Our panel-building customers mount motor starters, a breaker above a contactor, on our enclosed busbar.
We need a busbar DIN rail adapter: a plate that plugs on the busbar, carries both devices and feeds the breaker.

1. Volume is 20,000 a year. It is a mid-priced product: cost counts, but not ahead of safe contact.
2. It hangs on the busbar's earthed carrier rail, IEC 60715 TH75: 75 mm over the lips, lips 2.3 mm thick, 15 mm free behind them.
3. Four level bars, 2 mm thick at 12 mm pitch, neutral on top, have their front edges 10 mm in front of the lips' faces and open to the front. Their housing is 53 mm high and stands 15 mm in front of those faces. Bars and housing are centred 2.5 mm below the rail's middle.
4. It carries two devices for 35 mm DIN rail, each up to 90 mm high and 0.5 kg. Six control wires, 2.5 mm over insulation, pass behind them in two separate groups.
5. Without leads: 54 mm wide (three modules), at most 220 mm high and 0.35 kg. The device rails' lips stand at most 60 mm in front of the carrier rail's.
6. Three phases and neutral, 25 A, 400 V. Insulation for 690 V: 5.5 mm clearance, 10 mm creepage. The breaker lets through 200,000 A²s.
7. Four leads reach at least 110 mm above the plate. Each withstands a 60 N pull.
8. It is fitted with the bars live and its load off: earth first, then neutral, and the reverse on removal. Upside down it must not plug in.
9. Fitting takes no tool and at most 80 N by hand at the lower device rail. Removal needs a screwdriver.
10. 100 N of push or pull on either device rail must neither free nor bend it.
11. Cabinet air reaches 50 °C. Live parts are finger-safe from the front when plugged in.
12. We have a press shop, moulding, machining and assembly, with suppliers for castings, springs, plating, cable work, turned parts and standard hardware.

---

**What the swing has to do**

The sequence in the brief settles how the plate goes on. If it is pushed straight on, the fitter meets the full friction of four contacts, which I put at 80 N and at up to 140 N on dry silver. That leaves nothing of the 80 N allowed.

So the plate hooks on the upper lip with its foot out, and swings in. The bars lie about 40 mm below the hook, the latch 74 mm and the hand on the lower rail 138 mm. With 25 N at the latch, the hand force is (80 × 40 + 25 × 74) / 138 = 37 N, or 54 N on dry silver.

The swing also gives the order. The hooks touch the earthed rail before any contact reaches a bar. The neutral, nearest the hook, meets its bar first. Removal reverses this.

**Steel backbone or plastic**

A moulded plate could carry the load, but both device rails would then need a separate earth conductor. A steel frame is structure, hooks and earth path in one piece. I choose DC01, 1.2 mm thick and zinc plated. In 1.5 mm, the frame's 175 g would grow by about 44 g and use up the mass limit.

The frame is a channel 54 mm wide and 190 mm high, with its flanges cut to the outline of rail and busbar. The hook slots are 2.5 mm wide for the 2.3 mm lip. The opening between horn and ear is 57.5 mm high for the 53 mm housing, and sits off the rail's middle as the housing does. Turned upside down, the ear meets the housing with 3.5 mm of overlap.

**The waist**

In front of the housing the flanges shrink to 15 mm, which leaves 5 mm to the housing and 10 mm to the live bars. A pull of 100 N on the lower rail puts 100 × 138.5 / 74 = 187 N on the latch and 87 N on the hooks. The waist bends with 87 N × 67 mm, about 5,800 N·mm. A flat strip, 54 × 1.2² / 6 = 13 mm³, would see 450 MPa. With flanges of only 6 mm and an embossed rib 3.4 mm deep, the section through the holes would have about 41 mm³ and see about 140 MPa, and the horn's root, where the stress peaks, would yield locally from about 65 N on the rail. With 15 mm flanges and the same rib, the section has about 138 mm³ and sees about 42 MPa. The rib runs past both ends of the waist. Its hollow also takes the latch rivets' heads, so that a duct can lie flat over them.

**A plug that floats**

The contacts travel on an arc. The neutral's grip lies about 9 mm in front of the hook and 22 mm below it, so over the last 6.5 degrees it drops by 9 × sin 6.5° + 22 × (1 − cos 6.5°) = 1.2 mm against its bar. A fixed plug would force that into the contacts. I let the plug slide 1.7 mm on the frame's back. Funnels in its shrouds open to 8.2 mm, so a 2 mm bar may be 3.1 mm off centre, more than the whole float.

The plug is a carrier and a body, both PA6-GF30 V0, closed by three tapping screws. The carrier has two fingers over the frame's upper edge and two toes held by the latch spring's wings. A nylon push rivet ends the upward travel.

**Contacts and leads**

A contact with a separate spring cage adds a piece to each pole. A flat fork of 1.5 mm phosphor bronze, silver plated, is both conductor and spring. Its 1.5 mm mouth is spread 0.25 mm a side by the bar. I estimate 34 N on each leg. At a friction of 0.3, four forks need 4 × 2 × 34 × 0.3 = 82 N.

The let-through energy sizes the leads. Copper of 2.5 mm² bears (143 × 2.5)² = 128,000 A²s, too little; 4 mm² bears 327,000. The insulation is XLPE for 105 °C. Each lead is welded along its fork, then squeezed from 4.2 to 3.7 mm in the plug and in the outlet above, so that a pull does not go straight to the weld.

**Insulation at the seam**

Body and carrier meet in a seam close to the frame. A wall on the carrier therefore lines each cell 7.8 mm deep. Creepage runs along that wall, across the body's 1.6 mm wall and on to metal, about 10 mm in all.

**The latch**

A catch formed from the frame's soft steel would yield when sprung. The latch is a separate strip of stainless 301, 0.7 mm thick, riveted to the rib. A 30 degree ramp passes the lower lip, and two barbs spring up behind it. The leaf keeps pressing on the lip's edge with about 11 N, which draws the hooks down. A screwdriver through a 6 mm hole in the frame levers down a tongue to release it.

**Wires behind the devices**

Two layers of wire need 5 mm, and a duct's floor and lid 2.8 mm. That is 7.8 mm, past the lips of a 7.5 mm deep rail. A wider duct with a single layer still takes 5.3 mm, which leaves little room behind those lips for a device's foot. So I use the 15 mm deep profile, in 1.5 mm DC01, with its middle cut out for an 18 mm wide duct. The duct has two channels, each for three wires. Base and lid are PA6 V0.

The rails stand 100 mm apart, which leaves 10 mm between devices 90 mm high. Spare tapped holes give other positions. A lower rail set 20 mm higher would put its duct over the release hole, so it must go without one, and a device over 64 mm high there must come off before the plate.

**Making 20,000 a year**

- Frame: progressive die. Bend radii equal the sheet thickness. Extruded collars give the M4 screws 2.5 mm of thread.
- Rails: pressed, with the duct's gap cut after forming so that the lips stay straight.
- Forks: pierced, shaved at the jaws, blanked and plated.
- Latch: stamped from hard strip and formed on a multi-slide, with bend radii of four thicknesses.
- Plastic pieces: injection moulded with draft. Windows behind the carrier's fingers and toes let the core form them without slides. The ducts need a slide at each end for their snap beads.
- Bought: M4 × 6 screws, conical washers, tapping screws, rivets, ferrules and cable.

**Order of assembly**

1. Rivet the latch spring to the frame.
2. Crimp the ferrules and weld the leads to the forks. Lay the forks in the body, add the carrier and drive the three screws.
3. Bring the plug to the frame's back, slide it down 8 mm and press in the push rivet.
4. Lay on the ducts with their lids, set the rails over their feet and tighten four screws.
5. Clip the comb on the leads. Test continuity, pole order and insulation.

**Check against the brief**

- Carrier rail and bars: met by the sizes above; the latch takes about 9 of the 15 mm behind the lips.
- Devices and wires: met; 100 mm rail spacing, six wires, and 5 N of weight each against the 100 N below.
- Width: met at 54 mm nominal, with nothing in hand. The frame's tolerance must lie on the minus side.
- Height: met; 198 mm without the leads and the comb that rides on them, or 200 mm with the plug lifted. The comb's top is at about 228 mm, over the 220 mm; the buyer must say whether it counts, and if so it must sit 10 mm lower. The lower duct stands 3 mm below the frame.
- Depth: met; 50 mm between the lips' faces.
- Mass: about 0.32 kg estimated; to be weighed.
- 25 A at 50 °C: to be tested.
- Let-through: met by the leads. The fork legs may warm by about 170 K; from 50 °C that makes 220 °C, where PA6 melts, even before the load's own heat. They need more section or a better-conducting alloy, then a test.
- Clearance and creepage: to be gauged on first parts. The seam has little to spare.
- Leads: met for reach, 124 mm. The 60 N pull is to be tested.
- Earth, neutral and upside-down guard: met by geometry. Earth passes only through metal pressed on the rail, with no earth screw, so its resistance and fault capacity are to be tested.
- Fitting force: 37 to 54 N worked out; to be tested.
- Screwdriver removal: not met yet below an upper device 90 mm high; otherwise to be tested. An upper device 90 mm high, centred on its rail, stands in front of the hole's upper half, so the blade has to come in from below. To lever the tongue down, it must bear on the hole's upper edge, which lies 3 mm above that device's foot, so the device stops the handle first. The hole must go about 4 mm lower. About 48 N at the tongue is an estimate.
- 100 N on the rails: met by calculation for frame and latch, with the rails as drawn; to be tested at 100 N before release. The rails' lips, 2.8 × 1.5 mm across the duct's gap, are still to be worked out. Against 6 mm flanges, the horn's root should yield only from 65 × 138 / 41 = about 220 N. The deeper flange makes the stress peak there sharper, but even a doubled peak would leave 110 N. The barbs should hold about 280 N against 187 N. A lower rail moved to the lowest holes raises that load to about 230 N and the hooks' to 128 N. A doubled peak would then yield at 110 × 87 / 128 = 75 N, so those holes stay barred until the peak is worked out or the horn's 4 mm corner radius is enlarged.
- Finger safety: to be tested with the standard finger.
- Cost: not costed.

design.py (build123d, millimetres) builds the pieces and their assembly, and ends with product, the parts list, where each made piece names the folder of its shop programs. Its other words: bodies: what moves as one, the first standing still; joins: how the copies of a body hold; joints: a tree, each at 0 in the pose drawn; holds_by: the pair that keeps a setting, or hand, or load; flexible: thin and springy; stops: copies that meet at the end of a range; order: each copy with the way it comes from, and how far; show: about six seconds of the product at work; stands: false if it is held, hung or bolted down; mounted: what a wall, door or bench holds; part_of: the larger machine; limbs: a latch, tab or flap that bends as part of its piece; carries: the load of its use; yearly: how many are made in a year; spec: the ratings, loads, sizes and flows of such a product; tools: tool points with their payload; harnesses: wires and cables with their ends, holds and runs, cut to length.

FILE: design.py
"""Plug-on busbar mounting plate, 3P+N, 25 A. The frame's face lies at y = 0, the busbar behind it at +y."""
from math import cos, radians, sin, tan

from build123d import *


DRAFT, SHUT_OFF = 0.6, 3  # degrees: on walls, and where mould steel shuts on steel
PLAY, SNUG, ROOT_R = 0.2, 0.1, 0.4

# The plate is hung on the busbar's carrier rail with its foot 20 degrees out, which earths it, and is swung in until the latch snaps.
# Its weight rests on the heads of the hook slots. Hooks, horns and latch mate with IEC 60715 TH75, lips 2.3 thick.
CARRIER_RAIL, LIP_T, SEAT_Y, SLOT_TOP = 75, 2.3, 35, 175.5
LIP_Z, HOOK_Y = SLOT_TOP - CARRIER_RAIL, SEAT_Y + LIP_T + PLAY  # the lower lip's edge; the faces that catch behind the lips

# Frame; heights count from its lower edge
WIDTH, HEIGHT, SHEET, BEND_R, EDGE_R = 54, 190, 1.2, 1.2, 0.6
FLANGE_Y, REAR_Y = 15, 44  # along the waist, the flanges end 5 in front of the busbar's housing
HORN_Z, EAR_Z, HOOK_Z = 106, 163.5, 170.5
NOTCH_Z, THROAT_Z, CATCH_R = LIP_Z - 0.4, SLOT_TOP - 1.5, 0.4  # the lip rocks in the slot's throat
FLANGE_EDGE = [  # (y, z, corner radius)
    (SEAT_Y, 0, 1), (SEAT_Y, 71, 10), (REAR_Y, 89, 10), (REAR_Y, 95.5, 3),  # foot and nose
    (HOOK_Y, NOTCH_Z, 1), (SEAT_Y, NOTCH_Z, CATCH_R),  # the ramp draws the hooks home; the notch keeps them from lifting
    (SEAT_Y, HORN_Z, 1), (FLANGE_Y, HORN_Z, 4), (FLANGE_Y, EAR_Z, 1), (SEAT_Y, EAR_Z, 1),  # horn, room for the busbar
    (SEAT_Y, THROAT_Z, 1), (SEAT_Y - 1.1, SLOT_TOP - 0.4, CATCH_R), (HOOK_Y, SLOT_TOP + 0.9, CATCH_R), (HOOK_Y, THROAT_Z, 1),  # hook slot
    (HOOK_Y + 1.6, HOOK_Z, EDGE_R), (REAR_Y, HOOK_Z + 0.5, 1), (REAR_Y, 185, 2), (22, HEIGHT, 3)]  # hook and ear
SIDE_WINDOW = [(y, z, 1) for y, z in ((4.4, 16), (23.5, 16), (23.5, 71), (4.4, 71))]
WINDOWS = [(x, z, 9, high) for x in (-17, 17) for z, high in ((170.25, 8.5), (177, 2))] + [(0, 76, 16, 6)]  # x, z, wide, high
MID_HOLE_Z, MID_HOLE_D = 92, 6  # a screwdriver goes through it to the latch
RAIL_Z, SPARE_Z, SCREW_X, THREAD = (137, 37), (107, 97, 57, 7), 17.5, 4
TAPPED = [(x, z) for z in RAIL_Z + SPARE_Z for x in (-SCREW_X, SCREW_X)]
COLLAR_H = 1.3  # extruded thread collars: 3.5 turns of thread, for 1.2 Nm
BEAD_Z, BEAD_L, BEAD_W, BEAD_H, BEAD_R = 135.5, 69, 9, 3.4, 2  # embossed rib that stiffens the waist and runs past horn and ear
BEAD_Y, BEAD_ROOT = SHEET + BEAD_H, BEAD_W + 2 * BEAD_H
RIVET_Z, RIVET_HEAD_D, RIVET_HEAD_H = 182, 6.5, 1
RIVET_D, RIVET_HOLE, RIVET_BULGE, RIVET_L = 3, 3.1, 3.8, 3.5  # the push rivet's shank keeps the plug from sliding off

# Latch spring, drawn free: riveted on the rib, it presses on the lower lip's edge, and its barbs stand behind the lip
LEAF_T, LEAF_R, LEAF_W, LEAF_SLIT, PRELOAD = 0.7, 2.8, 24, 1.2, 1.2
LEAF_Y, LEAF_Z, LEAF_BEND = BEAD_Y + LEAF_T / 2, LIP_Z + PRELOAD - LEAF_T / 2, LEAF_R + LEAF_T / 2  # its sizes count from its corner
LEAF_RIVETS, LEAF_FOOT, WING_H = (6.2, 14), 18.5, 6.5  # the foot's wings hold the plug's toes
STEM_W, BARB_L, BARB_ANGLE, HEAD_L = 13, 3.8, 30, 5.6
KNEE = HOOK_Y - LEAF_Y + BARB_L * cos(radians(BARB_ANGLE)) + LEAF_T / 2 * sin(radians(BARB_ANGLE))
NOTCH_AT = KNEE - BARB_L - LEAF_SLIT
TONGUE_AT, TONGUE_W, TONGUE_L, EYE_W, EYE_H, EYE_DOWN = 22, 9, 11.5, 6, 5, 7  # levered down by its eye to release
TONGUE_CUT = (10, 25.5)  # the window that it comes from, along the leaf

# Device rail, IEC 60715 TH35-15, cut through in the middle for the duct
RAIL_W, RAIL_TROUGH, RAIL_D, RAIL_T, RAIL_R = 35, 27, 15, 1.5, 0.8
RAIL_L, RAIL_GAP, RAIL_NOTCH, RAIL_HOLE, WASHER_T = 53, 18.4, 29.4, 4.5, 1
RAIL_KNEE, RELIEF = RAIL_R + RAIL_T, 2  # the floor's bends are cut back over the duct's feet

# Duct for control wires; it leaves the room behind the rail's lips free
DUCT_W, DUCT_L, DUCT_D, DUCT_WALL, DUCT_R = 18, 80, 8.5, 1.4, 2
SEAM_D, SEAM_GAP, SKIRT, DIVIDER = 5, 0.3, 0.9, 1
LUG_AT, LUG_W, LUG_L, LUG_H = 11, 6, 2, 3
SNAP, SNAP_L, SNAP_Y = 0.35, 6, (-6.5, -5.8)  # at both ends, beads on the base and in the lid snap past each other
SKIRT_X = DUCT_W / 2 - SKIRT
KEY_W, KEY_L, KEY_H = 4, 1.2, 1.5  # keys the lid to the base

# Plug; heights count from the middle of the bars; all of it but the carrier's fingers lies behind the frame's face
LEAD_PITCH, LEAD_D, LEAD_Y, GRIP_D = 9, 4.2, 9.5, 3.7  # each lead is squeezed to GRIP_D in three walls
# The maker's own busbar stands in front of the carrier rail, between horn and ear, in an insulating housing 53 high.
# It is set low on the rail, so that a plate offered upside down meets it with its ears and shrouds.
BAR_T, BAR_PITCH, BAR_EDGE_Y, BAR_DROP = 2, 12, 25, 2.5
SEATED, FLOAT = 1.2, 1.7  # the plug's lift on the bars, and its whole play: it takes up the arc of the swing
PLUG_Z = LIP_Z + CARRIER_RAIL / 2 - BAR_DROP - SEATED
POLES = [((i - 1.5) * LEAD_PITCH, (1.5 - i) * BAR_PITCH) for i in range(4)]  # lead x and bar z of N, L1, L2, L3
PLUG_W, PLUG_TOP, CELL_FOOT, WALL, PARTITION, CORNER_R = 38, 29, 6, 1.6, 1.3, 0.8
RUNNER_Y, PLATE_Y, FLOOR_Y, SLOT_Y, SHROUD_Y = SHEET + PLAY, 5, 15, BAR_EDGE_Y - 1, 33
SHROUD_W, SHROUD_H, BORE_W, BORE_H = 4.6, 10.4, 2.2, 7.4
FUNNEL = [(SLOT_Y, 1.1), (SHROUD_Y - 3, 2.1), (SHROUD_Y, 4.1)]  # (y, half width): it finds its bar 3 off centre, and fits it at the root
PLUG_SCREWS = [(-21.5, 19), (21.5, 19), (21.5, -18)]
BOSS_D, PILOT_D, PILOT_Y, CLEAR_D = 6.2, 2.5, 15.5, 3.3
LOBE_R, LOBE_REACH, LOBE_Y = 5, 7, PLATE_Y - WALL / 2  # the carrier's screw lobes: their blends, and the thicker wall round each
RIM_Y = PLATE_Y + WALL

# Fork contact: the bar spreads each leg by 0.25 (34 N)
FORK_T, FORK_L, BASE_L, BASE_H, LEGS_H, TIPS_H = 1.5, 23.2, 8, 9, 6.8, 6.4
SLIT, MOUTH, LEAD_IN, EYE_D, EYE_AT, GRIP_AT = 2.4, BAR_T - 0.85, 4.6, 3, 6, 20.8  # the mouth is 1.5 once it is rounded
FORK_Y, FORK_OFFSET = RIM_Y + PLAY, 1.75  # it stands beside its lead, which is welded along its flank
FORK_BACK = [(0, BASE_H / 2, 0.8), (BASE_L, BASE_H / 2, 0.4), (BASE_L, LEGS_H / 2, 0.6), (FORK_L, TIPS_H / 2, 0.5)]  # (along, across, corner radius)
FORK_JAW = [(FORK_L, LEAD_IN / 2, 0.5), (GRIP_AT, MOUTH / 2, 2), (GRIP_AT - 2.5, SLIT / 2, 3), (EYE_AT, SLIT / 2, 0)]

# Plug carrier, whose top is the lead outlet
EDGE_Z = HEIGHT - PLUG_Z  # the frame's upper edge
OUTLET_X, OUTLET_Z, BAR_Z, BAR_H = (-19, 21), EDGE_Z - 17, EDGE_Z + 1, 2.5
OUTLET_SLOTS, SLOT_H = [(-4, 4), (3.5, 7), (13.5, 7)], 3  # x, wide
ARM_X, ARM_W, ARM_H, ARM_Y, FINGER_L, FINGER_T = (-10.1, 20.3), 2.6, 5, 15.5, 7, 2
TEETH_Y, FLARE = 12.5, 1.5
FOOT_Z, RUNNER, CHANNEL_W, NECK_W, LAP_T, LAP_H = -32, 2, BEAD_ROOT + PLAY, 20.6, 1, 7.8
STOP_Z, STOP_T, GROOVE_W = RIVET_Z - PLUG_Z - RIVET_BULGE / 2 - FLOAT, 2, RIVET_BULGE + 0.6  # the wall that meets the rivet

# Lead comb, leads and ferrules
COMB_Z, COMB_PITCH, COMB_H, COMB_BAR_H, COMB_BAR_T = 218, 11.5, 6.5, 2.6, 1.4
JAW_T, JAW_ANGLE, FLARE_R, FLARE_ANGLE, COMB_BORE = 1.2, 68, 2.4, 50, LEAD_D - PLAY
COMB_X = [(i - 1.5) * COMB_PITCH for i in range(4)]
SWEEP_R, SWEEP_ANGLE, LEAD_FREE = 128, 36, 84  # the leads curve back above the comb
FERRULE_D, FERRULE_BORE, FERRULE_L, SLEEVE_D, SLEEVE_L = 3.2, 2.8, 10, 5.5, 8  # DIN 46228-4, 4 mm2 x 10

LIFT = DUCT_L / 2 - RAIL_Z[1]  # the lower duct stands out below the frame
PLUG_AT = LIFT + PLUG_Z


def across(y):
    """The plane at depth y, with x and z as its axes; it looks to the front."""
    return Plane.XZ.offset(-y)


def rounded(points):
    """A polygon from (u, v, corner radius)."""
    with BuildSketch() as shape:
        Polygon(*[p[:2] for p in points], align=None)
        for u, v, r in points:
            if r:
                fillet(shape.vertices().sort_by_distance((u, v, 0))[0], r)
    return shape.sketch


def mirrored(half):
    """A closed outline from its half, mirrored in v."""
    return half + [(u, -v, r) for u, v, r in half[::-1]]


def block(x, z, wide, high, y_from, y_to, draft=DRAFT, r=0):
    """A drafted block about (x, z) that narrows from y_from to y_to."""
    with BuildPart() as part:
        with BuildSketch():
            RectangleRounded(wide, high, r) if r else Rectangle(wide, high)
        extrude(amount=abs(y_to - y_from), taper=draft)
    return Plane((x, y_from, z), x_dir=(1, 0, 0), z_dir=(0, y_to - y_from, 0)) * part.part


def pin(x, z, d, y_from, y_to, draft=DRAFT):
    """A drafted round about (x, z) that narrows from y_from to y_to."""
    with BuildPart() as part:
        with BuildSketch():
            Circle(d / 2)
        extrude(amount=abs(y_to - y_from), taper=draft)
    return Plane((x, y_from, z), x_dir=(1, 0, 0), z_dir=(0, y_to - y_from, 0)) * part.part


def make_frame():
    with BuildPart() as frame:
        # A channel, with both flanges cut to their outline
        with BuildSketch():
            for inset, mode in ((0, Mode.ADD), (SHEET, Mode.SUBTRACT)):
                x, r = WIDTH / 2 - inset, BEND_R + SHEET - inset
                add(rounded([(-x, inset, r), (x, inset, r), (x, REAR_Y + 1, 0), (-x, REAR_Y + 1, 0)]), mode=mode)
        extrude(amount=HEIGHT)
        with BuildSketch(Plane.YZ):
            add(rounded([(-1, 0, 0), *FLANGE_EDGE, (-1, HEIGHT, 0)]))
            add(rounded(SIDE_WINDOW), mode=Mode.SUBTRACT)
        extrude(amount=WIDTH, both=True, mode=Mode.INTERSECT)
        # The embossed rib, with walls at 45 degrees
        for y, mode in ((SHEET, Mode.ADD), (0, Mode.SUBTRACT)):
            add(block(0, BEAD_Z, BEAD_ROOT, BEAD_L + 2 * BEAD_H, y, y + BEAD_H, 45, BEAD_R + BEAD_H), mode=mode)
        # Thread collars, holes and windows
        with BuildSketch(across(SHEET)), Locations(TAPPED):
            Circle((THREAD + SHEET) / 2)
        extrude(amount=-COLLAR_H)
        with BuildSketch(across(0)):
            with Locations(TAPPED):
                Circle(THREAD / 2)
            with Locations((0, RIVET_Z), *[(0, LEAF_Z + z) for z in LEAF_RIVETS]):
                Circle(RIVET_HOLE / 2)
            with Locations((0, MID_HOLE_Z)):
                Circle(MID_HOLE_D / 2)
            for x, z, wide, high in WINDOWS:
                with Locations((x, z)):
                    RectangleRounded(wide, high, EDGE_R)
        extrude(amount=-BEAD_Y, mode=Mode.SUBTRACT)
    return frame.part


def make_din_rail():
    inner, outer, lip = RAIL_TROUGH / 2 - RAIL_T, RAIL_TROUGH / 2, RAIL_W / 2
    half = [(0, outer, RAIL_KNEE), (RAIL_T - RAIL_D, outer, RAIL_R), (RAIL_T - RAIL_D, lip, 0),
            (-RAIL_D, lip, 0), (-RAIL_D, inner, RAIL_KNEE), (-RAIL_T, inner, RAIL_R)]
    with BuildPart() as rail:
        with BuildSketch(Plane.YZ):
            add(rounded(mirrored(half)))
        extrude(amount=RAIL_L / 2, both=True)
        with BuildSketch(across(0)):
            Rectangle(RAIL_GAP, RAIL_NOTCH)
            with Locations((-SCREW_X, 0), (SCREW_X, 0)):
                Circle(RAIL_HOLE / 2)
        extrude(amount=RAIL_D, mode=Mode.SUBTRACT)
        with BuildSketch(across(0)), GridLocations(0, RAIL_TROUGH - RAIL_KNEE, 1, 2):
            Rectangle(RAIL_GAP + 2 * RELIEF, RAIL_KNEE)
        extrude(amount=RAIL_KNEE, mode=Mode.SUBTRACT)
    return rail.part


def snap_beads(x, y):
    """Four round beads along the duct, at its ends."""
    with BuildPart() as beads:
        with Locations([(i * x, y, j * (DUCT_L - SNAP_L) / 2) for i in (1, -1) for j in (1, -1)]):
            Cylinder(SNAP, SNAP_L)
    return beads.part


def make_duct_base():
    """Two channels; the walls end in tongues that stand inside the lid's skirts."""
    lean, top = tan(radians(DRAFT)), DUCT_D - DUCT_WALL
    side, tongue = DUCT_W / 2, SKIRT_X - SNAP
    inside, foot = tongue - SKIRT, (RAIL_TROUGH - RAIL_KNEE + PLAY) / 2
    with BuildPart() as base:
        with BuildSketch():
            add(rounded([(0, 0, 0), (0, -top, 0), (DIVIDER / 2, -top, 0), (DIVIDER / 2 + top * lean, -DUCT_WALL, ROOT_R),
                         (inside - top * lean, -DUCT_WALL, ROOT_R), (inside, -top, 0), (tongue, -top, 0),
                         (tongue, -SEAM_D, SEAM_GAP), (side - SEAM_D * lean, -SEAM_D, 0), (side, 0, 0)]))
            mirror(about=Plane.YZ)
        extrude(amount=DUCT_L / 2, both=True)
        add(snap_beads(tongue, SNAP_Y[0]))
        add(block(0, 0, 2 * DUCT_W, DUCT_L, 0, -DUCT_D), mode=Mode.INTERSECT)
        add(block(0, 0, KEY_W, KEY_L + PLAY, -top, KEY_H + PLAY - top), mode=Mode.SUBTRACT)
        # Four feet lie under the rail's walls and astride its floor
        with GridLocations(DUCT_W + RELIEF - SKIRT, 0, 2, 1):
            add([block(0, z, RELIEF + SKIRT, RAIL_KNEE - PLAY, 0, SNUG - RAIL_KNEE) for z in (foot, -foot)])
    return base.part


def make_duct_lid():
    rim, under = -SEAM_D - SEAM_GAP, DUCT_WALL - DUCT_D
    half = [(DUCT_W / 2 - SNUG, -DUCT_D, DUCT_R), (DUCT_W / 2, rim, 0), (SKIRT_X, rim, 0), (SKIRT_X, under, ROOT_R)]
    with BuildPart() as lid:
        with BuildSketch():
            add(rounded(half + [(-x, y, r) for x, y, r in half[::-1]]))
        extrude(amount=DUCT_L / 2, both=True)
        add(snap_beads(SKIRT_X, SNAP_Y[1]))
        add(block(0, 0, 2 * DUCT_W, DUCT_L, rim, -RAIL_D, SHUT_OFF), mode=Mode.INTERSECT)
        add(block(0, 0, KEY_W, KEY_L, under, under + KEY_H))
        for side in (1, -1):
            add(block(0, side * LUG_AT, LUG_W, LUG_L, -DUCT_D, -DUCT_D - LUG_H))
    return lid.part


def cell(x, z, inset, y_from, y_to):
    """One pole's cell, from under its fork to the top wall, less an inset all round."""
    low, high = z - CELL_FOOT + inset, PLUG_TOP - WALL - inset
    return block(x, (low + high) / 2, LEAD_PITCH - PARTITION - 2 * inset, high - low, y_from, y_to, r=max(CORNER_R - inset, ROOT_R))


def plug_room():
    """The plug body's four cells, with the forks' bores and the screws' pilot holes."""
    with BuildPart() as room:
        for x, z in POLES:
            box = cell(x, z, 0, RIM_Y, FLOOR_Y)
            add(box.fillet(ROOT_R, box.edges().group_by(Axis.Y)[-1]))
            add(block(x + FORK_OFFSET, z, BORE_W, BORE_H, FLOOR_Y, SLOT_Y))
        for x, z in PLUG_SCREWS:
            add(pin(x, z, PILOT_D, RIM_Y, PILOT_Y))
    return room.part


def lead_slots(low, high, mouth_y):
    """Four U-slots that squeeze the leads; they widen toward their mouths, and so leave no undercut."""
    r, deep = GRIP_D / 2, mouth_y - LEAD_Y
    with BuildPart() as slots:
        with BuildSketch(Plane.XY.offset(low)), Locations([(x, LEAD_Y) for x, _ in POLES]):
            Circle(r)
            add(rounded([(r, 0, 0), (-r, 0, 0), (-r - PLAY, deep, 0), (r + PLAY, deep, 0)][::1 if deep < 0 else -1]))
        extrude(amount=high - low)
    return slots.part


def make_plug_body():
    side, wide = PLUG_W / 2, PLUG_W / 2 + POLES[0][0]
    stairs = [(-side, PLUG_TOP, WALL)]
    for (x, z), end in zip(POLES, [x - wide for x, _ in POLES[1:]] + [side]):
        stairs += [(x - wide, z - CELL_FOOT - WALL, WALL), (end, z - CELL_FOOT - WALL, WALL)]
    with BuildPart() as body:
        # The cells end in steps, each under its fork
        with BuildSketch(across(RIM_Y)):
            add(rounded([*stairs, (side, PLUG_TOP, WALL)]))
        extrude(amount=RIM_Y - FLOOR_Y - WALL, taper=DRAFT)
        # A shroud round each fork, open to the rear, with a funnel for its bar
        for x, z in POLES:
            add(block(x + FORK_OFFSET, z, SHROUD_W, SHROUD_H, FLOOR_Y + WALL, SHROUD_Y, r=CORNER_R))
        fillet(body.edges().filter_by_position(Axis.Y, FLOOR_Y, FLOOR_Y + 2 * WALL), EDGE_R)
        with BuildSketch(Plane.YZ), Locations([(0, z) for _, z in POLES]):
            add(rounded(mirrored([(y, -half, 0) for y, half in FUNNEL])))
        extrude(amount=side, both=True, mode=Mode.SUBTRACT)
        for x, z in POLES:
            add(block(x + FORK_OFFSET, z, BORE_W + PLAY, BORE_H + PLAY, SHROUD_Y, SLOT_Y), mode=Mode.SUBTRACT)
        for x, z in PLUG_SCREWS:
            add(pin(x, z, BOSS_D, RIM_Y, PILOT_Y))
        add(plug_room(), mode=Mode.SUBTRACT)
        add(lead_slots(PLUG_TOP - 2 * WALL, PLUG_TOP, RIM_Y), mode=Mode.SUBTRACT)
    return body.part


def carrier_gaps():
    """The room for the frame's edge behind each finger, and for the latch spring's wings behind the toes."""
    grow, wings = 2 * (ARM_Y + PLAY) * tan(radians(SHUT_OFF)), LEAF_Z + WING_H + 2 * PLAY - PLUG_Z
    fingers = [block(x, EDGE_Z - FINGER_L / 2, ARM_W + grow, FINGER_L + grow, ARM_Y, -PLAY, SHUT_OFF) for x in ARM_X]
    return [*fingers, block(0, FOOT_Z, LEAF_W + 2 * CORNER_R, 2 * (wings - FOOT_Z), RIM_Y, BEAD_Y - PLAY, SHUT_OFF)]


def make_plug_carrier():
    (left, right), top, spine_top = OUTLET_X, BAR_Z + BAR_H, BAR_Z - SLOT_H
    side, neck = PLUG_W / 2, NECK_W / 2
    with BuildPart() as carrier:
        # One plate: the plug's cover, notched for the latch spring's foot, a neck, and the outlet
        with BuildSketch(across(PLATE_Y)) as plate:
            add(rounded([(-side, FOOT_Z, 2), (side, FOOT_Z, 2), (side, PLUG_TOP, WALL), (neck, PLUG_TOP, 1), (neck, OUTLET_Z, 1), (right, OUTLET_Z, 1),
                         (right, top, 0), (left, top, 0), (left, OUTLET_Z, 1), (-neck, OUTLET_Z, 1), (-neck, PLUG_TOP, 1), (-side, PLUG_TOP, WALL)]))
            with Locations((0, FOOT_Z)):
                RectangleRounded(BEAD_W + 2, 2 * (LEAF_Z + LEAF_FOOT + 2 * PLAY - PLUG_Z - FOOT_Z), 1, mode=Mode.SUBTRACT)
            with Locations(PLUG_SCREWS):
                Circle(BOSS_D / 2)
                Circle(CLEAR_D / 2, mode=Mode.SUBTRACT)
            for x, z in PLUG_SCREWS:
                fillet(plate.vertices().filter_by_position(Axis.X, -side - SNUG, side + SNUG).sort_by_distance((x, z, 0))[:2], LOBE_R)
            for x, wide in OUTLET_SLOTS:
                with Locations((x, BAR_Z - SLOT_H / 2)):
                    Rectangle(wide, SLOT_H, mode=Mode.SUBTRACT)
        extrude(amount=-WALL)
        # The screw lobes, which pull the plug body off the bars, are thicker toward the front
        with BuildSketch(across(PLATE_Y)):
            with Locations(PLUG_SCREWS):
                Circle(LOBE_REACH)
            add(plate.sketch_local, mode=Mode.INTERSECT)
        extrude(amount=PLATE_Y - LOBE_Y)
        # Two runners slide on the frame's back: astride its rib, from their toes to the stop; then narrow beside the rivet
        for wide, low, high in ((CHANNEL_W, FOOT_Z, STOP_Z), (GROOVE_W, STOP_Z - RUNNER, spine_top)):
            add(block(0, (low + high) / 2, wide + 2 * RUNNER, high - low, PLATE_Y, RUNNER_Y))
        for wide, low, high in ((CHANNEL_W, FOOT_Z - WALL, STOP_Z - STOP_T), (GROOVE_W, STOP_Z, spine_top - RUNNER)):
            add(block(0, (low + high) / 2, wide, high - low, RUNNER_Y, PLATE_Y), mode=Mode.SUBTRACT)
        # A wall round each fork lines its cell to the floor: 10 of creepage through the seam. Pads close the body's lead slots
        for x, z in POLES:
            add(cell(x, z, PLAY, RIM_Y, RIM_Y + LAP_H) - cell(x, z, PLAY + LAP_T - SNUG, RIM_Y + LAP_H, RIM_Y))
            add(block(x, PLUG_TOP - WALL / 2 - PLAY, GRIP_D - PLAY, WALL, RIM_Y, LEAD_Y - GRIP_D / 2))
        add(lead_slots(PLUG_TOP - 2 * WALL, PLUG_TOP - WALL, RIM_Y + LAP_H), mode=Mode.SUBTRACT)
        # Five teeth behind the top bar grip the leads again
        with BuildSketch(Plane.XY.offset(BAR_Z)):
            Polygon((left, RIM_Y), (ARM_X[1], RIM_Y), (ARM_X[1], TEETH_Y), (left + FLARE, TEETH_Y), align=None)
            with Locations([(x, TEETH_Y - FLARE) for x, _ in POLES]):
                Trapezoid(GRIP_D + 2 * FLARE, FLARE, 45, rotation=180, align=(Align.CENTER, Align.MAX), mode=Mode.SUBTRACT)
        teeth = extrude(amount=BAR_H, mode=Mode.PRIVATE)
        add(teeth & block(0, BAR_Z + BAR_H / 2, WIDTH, BAR_H, RIM_Y, TEETH_Y))
        add(lead_slots(BAR_Z, top, TEETH_Y), mode=Mode.SUBTRACT)
        # Two arms reach over the frame's edge and end in fingers
        for x in ARM_X:
            add(block(x, EDGE_Z + (ARM_H - FINGER_L) / 2, ARM_W, ARM_H + FINGER_L, PLATE_Y, -PLAY - FINGER_T, SHUT_OFF))
            add(block(x, EDGE_Z + ARM_H / 2, ARM_W, ARM_H, PLATE_Y, ARM_Y, SHUT_OFF / 2))
        fillet(carrier.edges().filter_by(Axis.X).group_by(Axis.Y)[0].group_by(Axis.Z)[-1], FINGER_T)
        add(carrier_gaps(), mode=Mode.SUBTRACT)
    return carrier.part


def make_fork_contact():
    with BuildPart() as fork:
        with BuildSketch():
            add(rounded(mirrored(FORK_BACK + FORK_JAW)[::-1]))
            with Locations((EYE_AT, 0)):
                Circle(EYE_D / 2, mode=Mode.SUBTRACT)
        extrude(amount=FORK_T / 2, both=True)
    return fork.part


def leaf(wide, *path):
    """A bent strip of the latch spring, along (y, z) points of its middle plane."""
    with BuildPart() as strip:
        with BuildSketch(Plane.YZ):
            with BuildLine():
                FilletPolyline(*path, radius=LEAF_BEND)
            trace(line_width=LEAF_T)
        extrude(amount=wide / 2, both=True)
    return strip.part


def make_latch_spring():
    """A foot, a leaf with a tongue hanging from it, and an arrowhead that is tilted to a ramp, so that its two barbs stand up."""
    slope, barb_w = Plane((0, KNEE, 0)).rotated((-BARB_ANGLE, 0, 0)), (LEAF_W - STEM_W) / 2 - LEAF_SLIT
    head, window, (near, far) = slope.from_local_coords((0, HEAD_L)), TONGUE_W / 2 + LEAF_SLIT, TONGUE_CUT
    with BuildPart() as spring:
        add(leaf(LEAF_W, (0, LEAF_FOOT), (0, 0), (KNEE, 0), (head.Y, head.Z)))
        with BuildSketch(across(0)):
            with Locations((0, WING_H + LEAF_FOOT / 2)), GridLocations(BEAD_W + LEAF_W, 0, 2, 1):
                RectangleRounded(LEAF_W, LEAF_FOOT, 1)
            with Locations([(0, z) for z in LEAF_RIVETS]):
                Circle(RIVET_HOLE / 2)
        extrude(amount=LEAF_T, both=True, mode=Mode.SUBTRACT)
        # Notches beside the stem, and the tongue's window
        with BuildSketch():
            with Locations((0, (NOTCH_AT + KNEE + 1) / 2)), GridLocations(STEM_W + LEAF_W, 0, 2, 1):
                RectangleRounded(LEAF_W, KNEE + 1 - NOTCH_AT, EDGE_R)
            add(rounded([(window, far, 0), (-window, far, 0), (-window, near, 2), (window, near, 2)]))
            with Locations((0, far)), GridLocations(TONGUE_W + LEAF_SLIT, 0, 2, 1):
                SlotOverall(2 * LEAF_SLIT, LEAF_SLIT, rotation=90)
        extrude(amount=LEAF_R, both=True, mode=Mode.SUBTRACT)
        add(leaf(TONGUE_W, (far, 0), (TONGUE_AT, 0), (TONGUE_AT, -TONGUE_L)))
        with BuildSketch(across(TONGUE_AT)), Locations((0, -EYE_DOWN)):
            RectangleRounded(EYE_W, EYE_H, 1)
        extrude(amount=LEAF_T, both=True, mode=Mode.SUBTRACT)
        # The barbs lie in the plane of the head
        with BuildSketch(slope), Locations((0, (HEAD_L - BARB_L) / 2)), GridLocations(LEAF_W - barb_w, 0, 2, 1):
            RectangleRounded(barb_w, HEAD_L + BARB_L, CATCH_R)
        extrude(amount=LEAF_T / 2, both=True)
        with BuildSketch(slope), GridLocations(STEM_W + LEAF_SLIT, 0, 2, 1):
            SlotOverall(2 * LEAF_SLIT, LEAF_SLIT, rotation=90)
        extrude(amount=LEAF_T, both=True, mode=Mode.SUBTRACT)
    return spring.part


def make_lead_comb():
    """Four clips with flared jaws, on a bar."""
    r, a = (COMB_BORE + JAW_T) / 2, radians(JAW_ANGLE)
    with BuildPart() as comb:
        with BuildSketch():
            with BuildLine() as jaws:
                CenterArc((0, 0), r, JAW_ANGLE - 90, 360 - 2 * JAW_ANGLE)
                flare = CenterArc(((r + FLARE_R) * sin(a), -(r + FLARE_R) * cos(a)), FLARE_R, 90 + JAW_ANGLE, 90 - JAW_ANGLE + FLARE_ANGLE)
                mirror(flare, about=Plane.YZ)
            SlotArc(jaws.wire(), JAW_T)
        clip = extrude(amount=COMB_H, taper=DRAFT, mode=Mode.PRIVATE)
        with Locations([(x, 0) for x in COMB_X]):
            add(clip)
        with BuildSketch(), GridLocations(COMB_PITCH, 0, len(COMB_X) - 1, 1):
            Rectangle(COMB_PITCH - 2 * r, COMB_BAR_T)
        extrude(amount=COMB_BAR_H, taper=DRAFT)
    return comb.part


def make_ferrule_tube():
    """Round, and one solid with the crimped strands, which end just inside its mouth"""
    with BuildPart() as tube:
        with BuildSketch(Plane.XY.offset(SLEEVE_L + FERRULE_L)):
            Circle(FERRULE_D / 2)
        extrude(amount=-FERRULE_L - 2)
        with BuildSketch(Plane.XY.offset(SLEEVE_L + FERRULE_L)):
            Circle(FERRULE_BORE / 2)
        extrude(amount=-0.4, mode=Mode.SUBTRACT)
    return tube.part


def make_ferrule_collar():
    bore, neck = LEAD_D / 2 + SNUG, FERRULE_D / 2
    with BuildPart() as collar:
        with BuildSketch(Plane.XZ):
            add(rounded([(bore, 0, 0), (SLEEVE_D / 2, 0, 0), (SLEEVE_D / 2, SLEEVE_L - 2, 3), (neck + 0.4, SLEEVE_L, 0),
                         (neck, SLEEVE_L, 0), (neck, SLEEVE_L - 2, 0), (bore, SLEEVE_L - 3, 0)]))
        revolve(axis=Axis.Z)
    return collar.part


def make_push_rivet():
    """As set: pin and split legs are one solid, spread behind the sheet"""
    with BuildPart() as rivet:
        with BuildSketch(Plane.XZ):
            add(rounded([(0, -RIVET_L, 0), (RIVET_D / 2, -RIVET_L, 0.3), (RIVET_BULGE / 2, -SHEET - 1, 0), (RIVET_BULGE / 2, -SHEET, 0),
                         (RIVET_D / 2, -SHEET, 0), (RIVET_D / 2, 0, 0), (RIVET_HEAD_D / 2, 0, 0), (RIVET_HEAD_D / 2, RIVET_HEAD_H, 0.8), (0, RIVET_HEAD_H, 0)]))
        revolve(axis=Axis.Z)
    return rivet.part


def make_latch_rivet():
    """Solid steel rivet 3, as set through the rib and the latch spring"""
    grip, head, high = SHEET + LEAF_T, 5.2 / 2, 1.8
    with BuildPart() as rivet:
        with BuildSketch(Plane.XZ):
            add(rounded([(0, -grip - high, 0), (head, -grip - high, 1.7), (head, -grip, 0), (RIVET_D / 2, -grip, 0),
                         (RIVET_D / 2, 0, 0), (head, 0, 0), (head, high, 1.7), (0, high, 0)]))
        revolve(axis=Axis.Z)
    return rivet.part


def make_rail_screw():
    """ISO 4017 M4 x 6"""
    with BuildPart() as screw:
        with BuildSketch():
            RegularPolygon(7 / 2, 6, major_radius=False)
        extrude(amount=2.8)
        with BuildSketch(Plane.XZ):
            Polygon((0, 0), (4.1, 0), (4.1, 2.4), (3.5, 2.8), (0, 2.8), align=None)
        revolve(axis=Axis.Z, mode=Mode.INTERSECT)
        Cylinder(THREAD / 2, 6, align=(Align.CENTER, Align.CENTER, Align.MAX))
        chamfer(screw.edges().sort_by(Axis.Z)[0], 0.45)
    return screw.part


def make_spring_washer():
    """Conical, DIN 6796 M4, drawn pressed flat"""
    with BuildPart() as washer:
        with BuildSketch():
            Circle(9 / 2)
            Circle(4.3 / 2, mode=Mode.SUBTRACT)
        extrude(amount=WASHER_T)
    return washer.part


def make_plug_screw():
    """Pan-head tapping screw 2.9 x 9.5"""
    with BuildPart() as screw:
        with BuildSketch(Plane.XZ):
            add(rounded([(0, -9.5, 0), (0.3, -9.5, 0), (1.45, -7.2, 0), (1.45, 0, 0), (2.75, 0, 0), (2.75, 2.4, 1), (0, 2.4, 0)]))
        revolve(axis=Axis.Z)
    return screw.part


def on_sweep(x, angle):
    """The point of a lead that has curved back by this angle above the comb."""
    return [x, LEAD_Y + SWEEP_R * (1 - cos(radians(angle))), LIFT + COMB_Z + COMB_H + SWEEP_R * sin(radians(angle))]


if __name__ == "__main__":
    frame, din_rail, duct_base, duct_lid = make_frame(), make_din_rail(), make_duct_base(), make_duct_lid()
    plug_body, plug_carrier, fork, plug_screw = make_plug_body(), make_plug_carrier(), make_fork_contact(), make_plug_screw()
    spring, comb, tube, collar = make_latch_spring(), make_lead_comb(), make_ferrule_tube(), make_ferrule_collar()
    rail_screw, washer, rivet, latch_rivet = make_rail_screw(), make_spring_washer(), make_push_rivet(), make_latch_rivet()
    rails = [Location((0, 0, LIFT + z)) for z in RAIL_Z]
    seats = [Location((x, -RAIL_T, LIFT + z), (90, 0, 0)) for z in RAIL_Z for x in (-SCREW_X, SCREW_X)]
    tips = [Location(on_sweep(x, SWEEP_ANGLE), (-SWEEP_ANGLE, 0, 0)) for x in COMB_X]
    assembly = Compound(children=[
        Location((0, 0, LIFT)) * frame,  # Frame-1
        *[place * din_rail for place in rails],  # DIN rail
        *[place * duct_base for place in rails],  # Duct base
        *[place * duct_lid for place in rails],  # Duct lid
        *[place * washer for place in seats],  # Spring washer
        *[place * Location((0, 0, WASHER_T), (0, 0, 20)) * rail_screw for place in seats],  # Rail screw
        Location((0, 0, PLUG_AT)) * plug_carrier,  # Plug carrier-1
        Location((0, 0, PLUG_AT)) * plug_body,  # Plug body-1
        *[Plane.YZ.location * Location((FORK_Y, PLUG_AT + z, x + FORK_OFFSET)) * fork for x, z in POLES],  # Fork contact
        *[Location((x, LOBE_Y, PLUG_AT + z), (90, 0, 0)) * plug_screw for x, z in PLUG_SCREWS],  # Plug screw
        Location((0, 0, LIFT + RIVET_Z), (90, 0, 0)) * rivet,  # Push rivet-1
        Location((0, LEAF_Y, LIFT + LEAF_Z)) * spring,  # Latch spring-1
        *[Location((0, BEAD_H, LIFT + LEAF_Z + z), (90, 0, 0)) * latch_rivet for z in LEAF_RIVETS],  # Latch rivet
        Location((0, LEAD_Y, LIFT + COMB_Z)) * comb,  # Lead comb-1
        *[place * tube for place in tips],  # Ferrule tube
        *[place * collar for place in tips],  # Ferrule collar
    ])


def copies(name, count):
    return [f"{name}-{i + 1}" for i in range(count)]


FORKS, TUBES, COLLARS = copies("Fork contact", 4), copies("Ferrule tube", 4), copies("Ferrule collar", 4)
FERRULE = "insulated wire-end ferrule 4 mm2, DIN 46228-4"
UP, FRONT, BACK, TIP_WAY = [0, 0, 1], [0, -1, 0], [0, 1, 0], [0, sin(radians(SWEEP_ANGLE)), cos(radians(SWEEP_ANGLE))]
AMPS, PLUG_SCREW_COPIES = 25, copies("Plug screw", len(PLUG_SCREWS))
LATCHED, RELEASE = 2, 7  # degrees by which the latch is bent: by the lower lip, and to let it pass


def lead(i, net, colour, to_comb):
    """One lead, 4 mm2 for 105 C: resistance-welded along its fork, gripped in the plug's wall, the outlet and the comb, crimped in its ferrule."""
    (x, z), comb_x = POLES[i], COMB_X[i]
    return {
        "name": f"Lead {net}", "after": TUBES[-1],
        "ends": {"fork": {"on": FORKS[i], "by": "weld", "at": [x, LEAD_Y, PLUG_AT + z - 1], "out": UP},
                 "tip": {"on": TUBES[i], "drawn": COLLARS[i], "by": "ferrule", "at": on_sweep(comb_x, SWEEP_ANGLE), "out": [-v for v in TIP_WAY]}},
        "holds": {"exit": {"by": "Plug body-1", "at": [x, LEAD_Y, PLUG_AT + PLUG_TOP - WALL / 2], "along": UP, "after": "Plug carrier-1"},
                  "outlet": {"by": "Plug carrier-1", "at": [x, LEAD_Y, PLUG_AT + BAR_Z + BAR_H / 2], "along": UP, "after": "Plug carrier-1"},
                  "comb": {"by": "Lead comb-1", "at": [comb_x, LEAD_Y, LIFT + COMB_Z + COMB_H / 2], "along": UP, "after": "Lead comb-1"}},
        "runs": [{"via": ["fork", PLUG_TOP - z - 1, "exit", BAR_Z - PLUG_TOP + 2, "outlet"], "dressed": True},
                 ["outlet", to_comb, "comb"],
                 {"via": ["comb", LEAD_FREE, *[on_sweep(comb_x, a) for a in range(4, SWEEP_ANGLE, 4)], "tip"], "dressed": True}],
        "wires": [[net, "fork.1", "tip.1", f"4 mm2 XLPE {colour}", AMPS]]}


product = {
    "name": "Plug-on busbar mounting plate with two DIN rails, 3P+N, 25 A",
    "yearly": 20000,
    "pieces": {
        "Frame": {"folder": "frame", "material": "steel DC01", "finish": "zinc steel"},
        "DIN rail": {"folder": "din_rail", "material": "steel DC01", "finish": "zinc steel"},
        "Duct base": {"folder": "duct_base", "material": "PA6 V0", "finish": "#bdbdb0 plastic"},
        "Duct lid": {"folder": "duct_lid", "material": "PA6 V0", "finish": "#bdbdb0 plastic"},
        "Plug carrier": {"folder": "plug_carrier", "material": "PA6-GF30 V0", "finish": "black plastic"},
        "Plug body": {"folder": "plug_body", "material": "PA6-GF30 V0", "finish": "black plastic"},
        "Fork contact": {"folder": "fork_contact", "material": "phosphor bronze", "finish": "silver"},
        "Latch spring": {"folder": "latch_spring", "material": "stainless spring steel 301", "finish": "stainless steel", "flexible": True},
        "Lead comb": {"folder": "lead_comb", "material": "PA6 V0", "finish": "black plastic"},
        "Rail screw": {"bought": "ISO4017 M4x6"},
        "Spring washer": {"bought": "conical spring washer DIN 6796 M4", "material": "spring steel", "finish": "zinc steel", "grams": 0.4},
        "Plug screw": {"bought": "TAPPING 2.9x9.5"},
        "Push rivet": {"bought": "nylon push rivet 3 x 3.5, for sheet 1 to 2", "material": "PA6", "finish": "black plastic", "grams": 0.1},
        "Latch rivet": {"bought": "RIVET 3x1.9"},
        "Ferrule tube": {"bought": FERRULE, "material": "copper", "finish": "tin", "grams": 0.3},
        "Ferrule collar": {"bought": FERRULE, "material": "PP", "finish": "#e08a28 plastic", "grams": 0.1},
    },
    "bodies": {"frame": ["Frame-1"],
               "plug": ["Plug carrier-1", "Plug body-1", *FORKS, *PLUG_SCREW_COPIES, "Lead comb-1", *TUBES, *COLLARS]},
    "joins": [["Push rivet-1", "Frame-1", "snap"], *[[lid, base, "snap"] for lid, base in zip(copies("Duct lid", 2), copies("Duct base", 2))],
              *[[collar, tube, "press"] for collar, tube in zip(COLLARS, TUBES)]],  # each ferrule is bought with its collar on
    # The funnels find the bars from any place in the float; on the busbar, the bars set the plug's height
    "joints": [{"name": "float", "type": "slide", "on": "frame", "moves": "plug", "at": [0, RUNNER_Y, PLUG_AT], "axis": UP,
                "range": [0, FLOAT], "holds_by": "load"}],
    "limbs": [{"name": "latch", "of": "Latch spring-1", "box": [[-LEAF_W, LEAF_R + LEAF_T, -2 * TONGUE_L], [LEAF_W, 2 * KNEE, WING_H]],
               "at": [0, LEAF_Y + LEAF_R + LEAF_T, LIFT + LEAF_Z], "axis": [-1, 0, 0], "range": [0, RELEASE]}],
    "stops": [{"joint": "float", "at": 0, "between": ["Plug carrier-1", "Frame-1"]},
              {"joint": "float", "at": FLOAT, "between": ["Plug carrier-1", "Push rivet-1"]}],
    "harnesses": [lead(0, "N", "blue", 29.4), lead(1, "L1", "black", 29.1), lead(2, "L2", "black", 29.1), lead(3, "L3", "black", 29.4)],
    "order": [
        {"put": ["Frame-1"]},
        {"put": ["Latch spring-1"], "from": BACK, "travel": 50},
        {"put": copies("Latch rivet", 2), "from": FRONT, "travel": 10},
        {"group": "plug", "steps": [
            {"put": ["Plug body-1"]},
            {"put": FORKS, "from": FRONT, "travel": 30},  # each comes with its lead welded on
            # The ferrules are crimped on before the weld, and come with the forks
            *[{"put": [tube, collar], "from": TIP_WAY, "travel": 20} for tube, collar in zip(TUBES, COLLARS)],
            {"put": ["Plug carrier-1"], "from": FRONT, "travel": 15},
            {"put": PLUG_SCREW_COPIES, "from": FRONT, "travel": 12}]},
        {"put": ["@plug"], "path": [[0, 0, FINGER_L + 1], [0, 50, 0]]},
        {"put": ["Push rivet-1"], "from": FRONT, "travel": 10},
        {"put": copies("Duct base", 2), "from": FRONT, "travel": 10},
        {"put": copies("Duct lid", 2), "from": FRONT, "travel": 10},
        {"put": copies("DIN rail", 2), "from": FRONT, "travel": 20},
        {"put": copies("Spring washer", 4), "from": FRONT, "travel": 20},
        {"put": copies("Rail screw", 4), "from": FRONT, "travel": 20},
        {"put": ["Lead comb-1"], "from": BACK, "travel": 10}],
    "show": [{"move": {"float": at, "latch": bent}, "seconds": 1.5} for at, bent in ((SEATED, RELEASE), (SEATED, LATCHED), (SEATED, RELEASE), (0, 0))],
    "stands": False,
    "mounted": ["Frame-1"],
    "part_of": "busbar system of a control cabinet",
    "carries": [{"on": [rail], "newtons": 15} for rail in copies("DIN rail", 2)],  # a device of 0.5 kg at 3 g
    # The fault current holds behind a limiting breaker on the upper rail; the plate is pulled with its load off
    "spec": {"volts": 400, "amps": AMPS, "hz": 50, "ka": 50, "watts_lost": 3, "ip": 20, "size": [WIDTH, 61, None],
             "mates": [["DIN rail-1", "DIN rail"], ["DIN rail-2", "DIN rail"], ["Frame-1", "TH75 rail hooks"], ["Plug body-1", "bars 2 thick at 12"]],
             # To free it, a screwdriver through the middle hole levers the latch down; the foot is pulled forward and the plate lifted off
             "swap": {"pull": FRONT, "grip": "Frame-1", "release": "latch", "live": True, "tools": True},
             "loads": [*[{"on": rail, "newtons": 100, "way": way} for rail in copies("DIN rail", 2) for way in (BACK, FRONT)],
                       {"on": "Latch spring-1", "newtons": 190, "way": BACK, "at": [0, HOOK_Y, LIFT + LIP_Z]},  # from 100 N of pull on the lower rail
                       {"on": "Plug body-1", "newtons": 80, "way": BACK}, {"on": "Plug body-1", "newtons": 80, "way": FRONT}]},
}
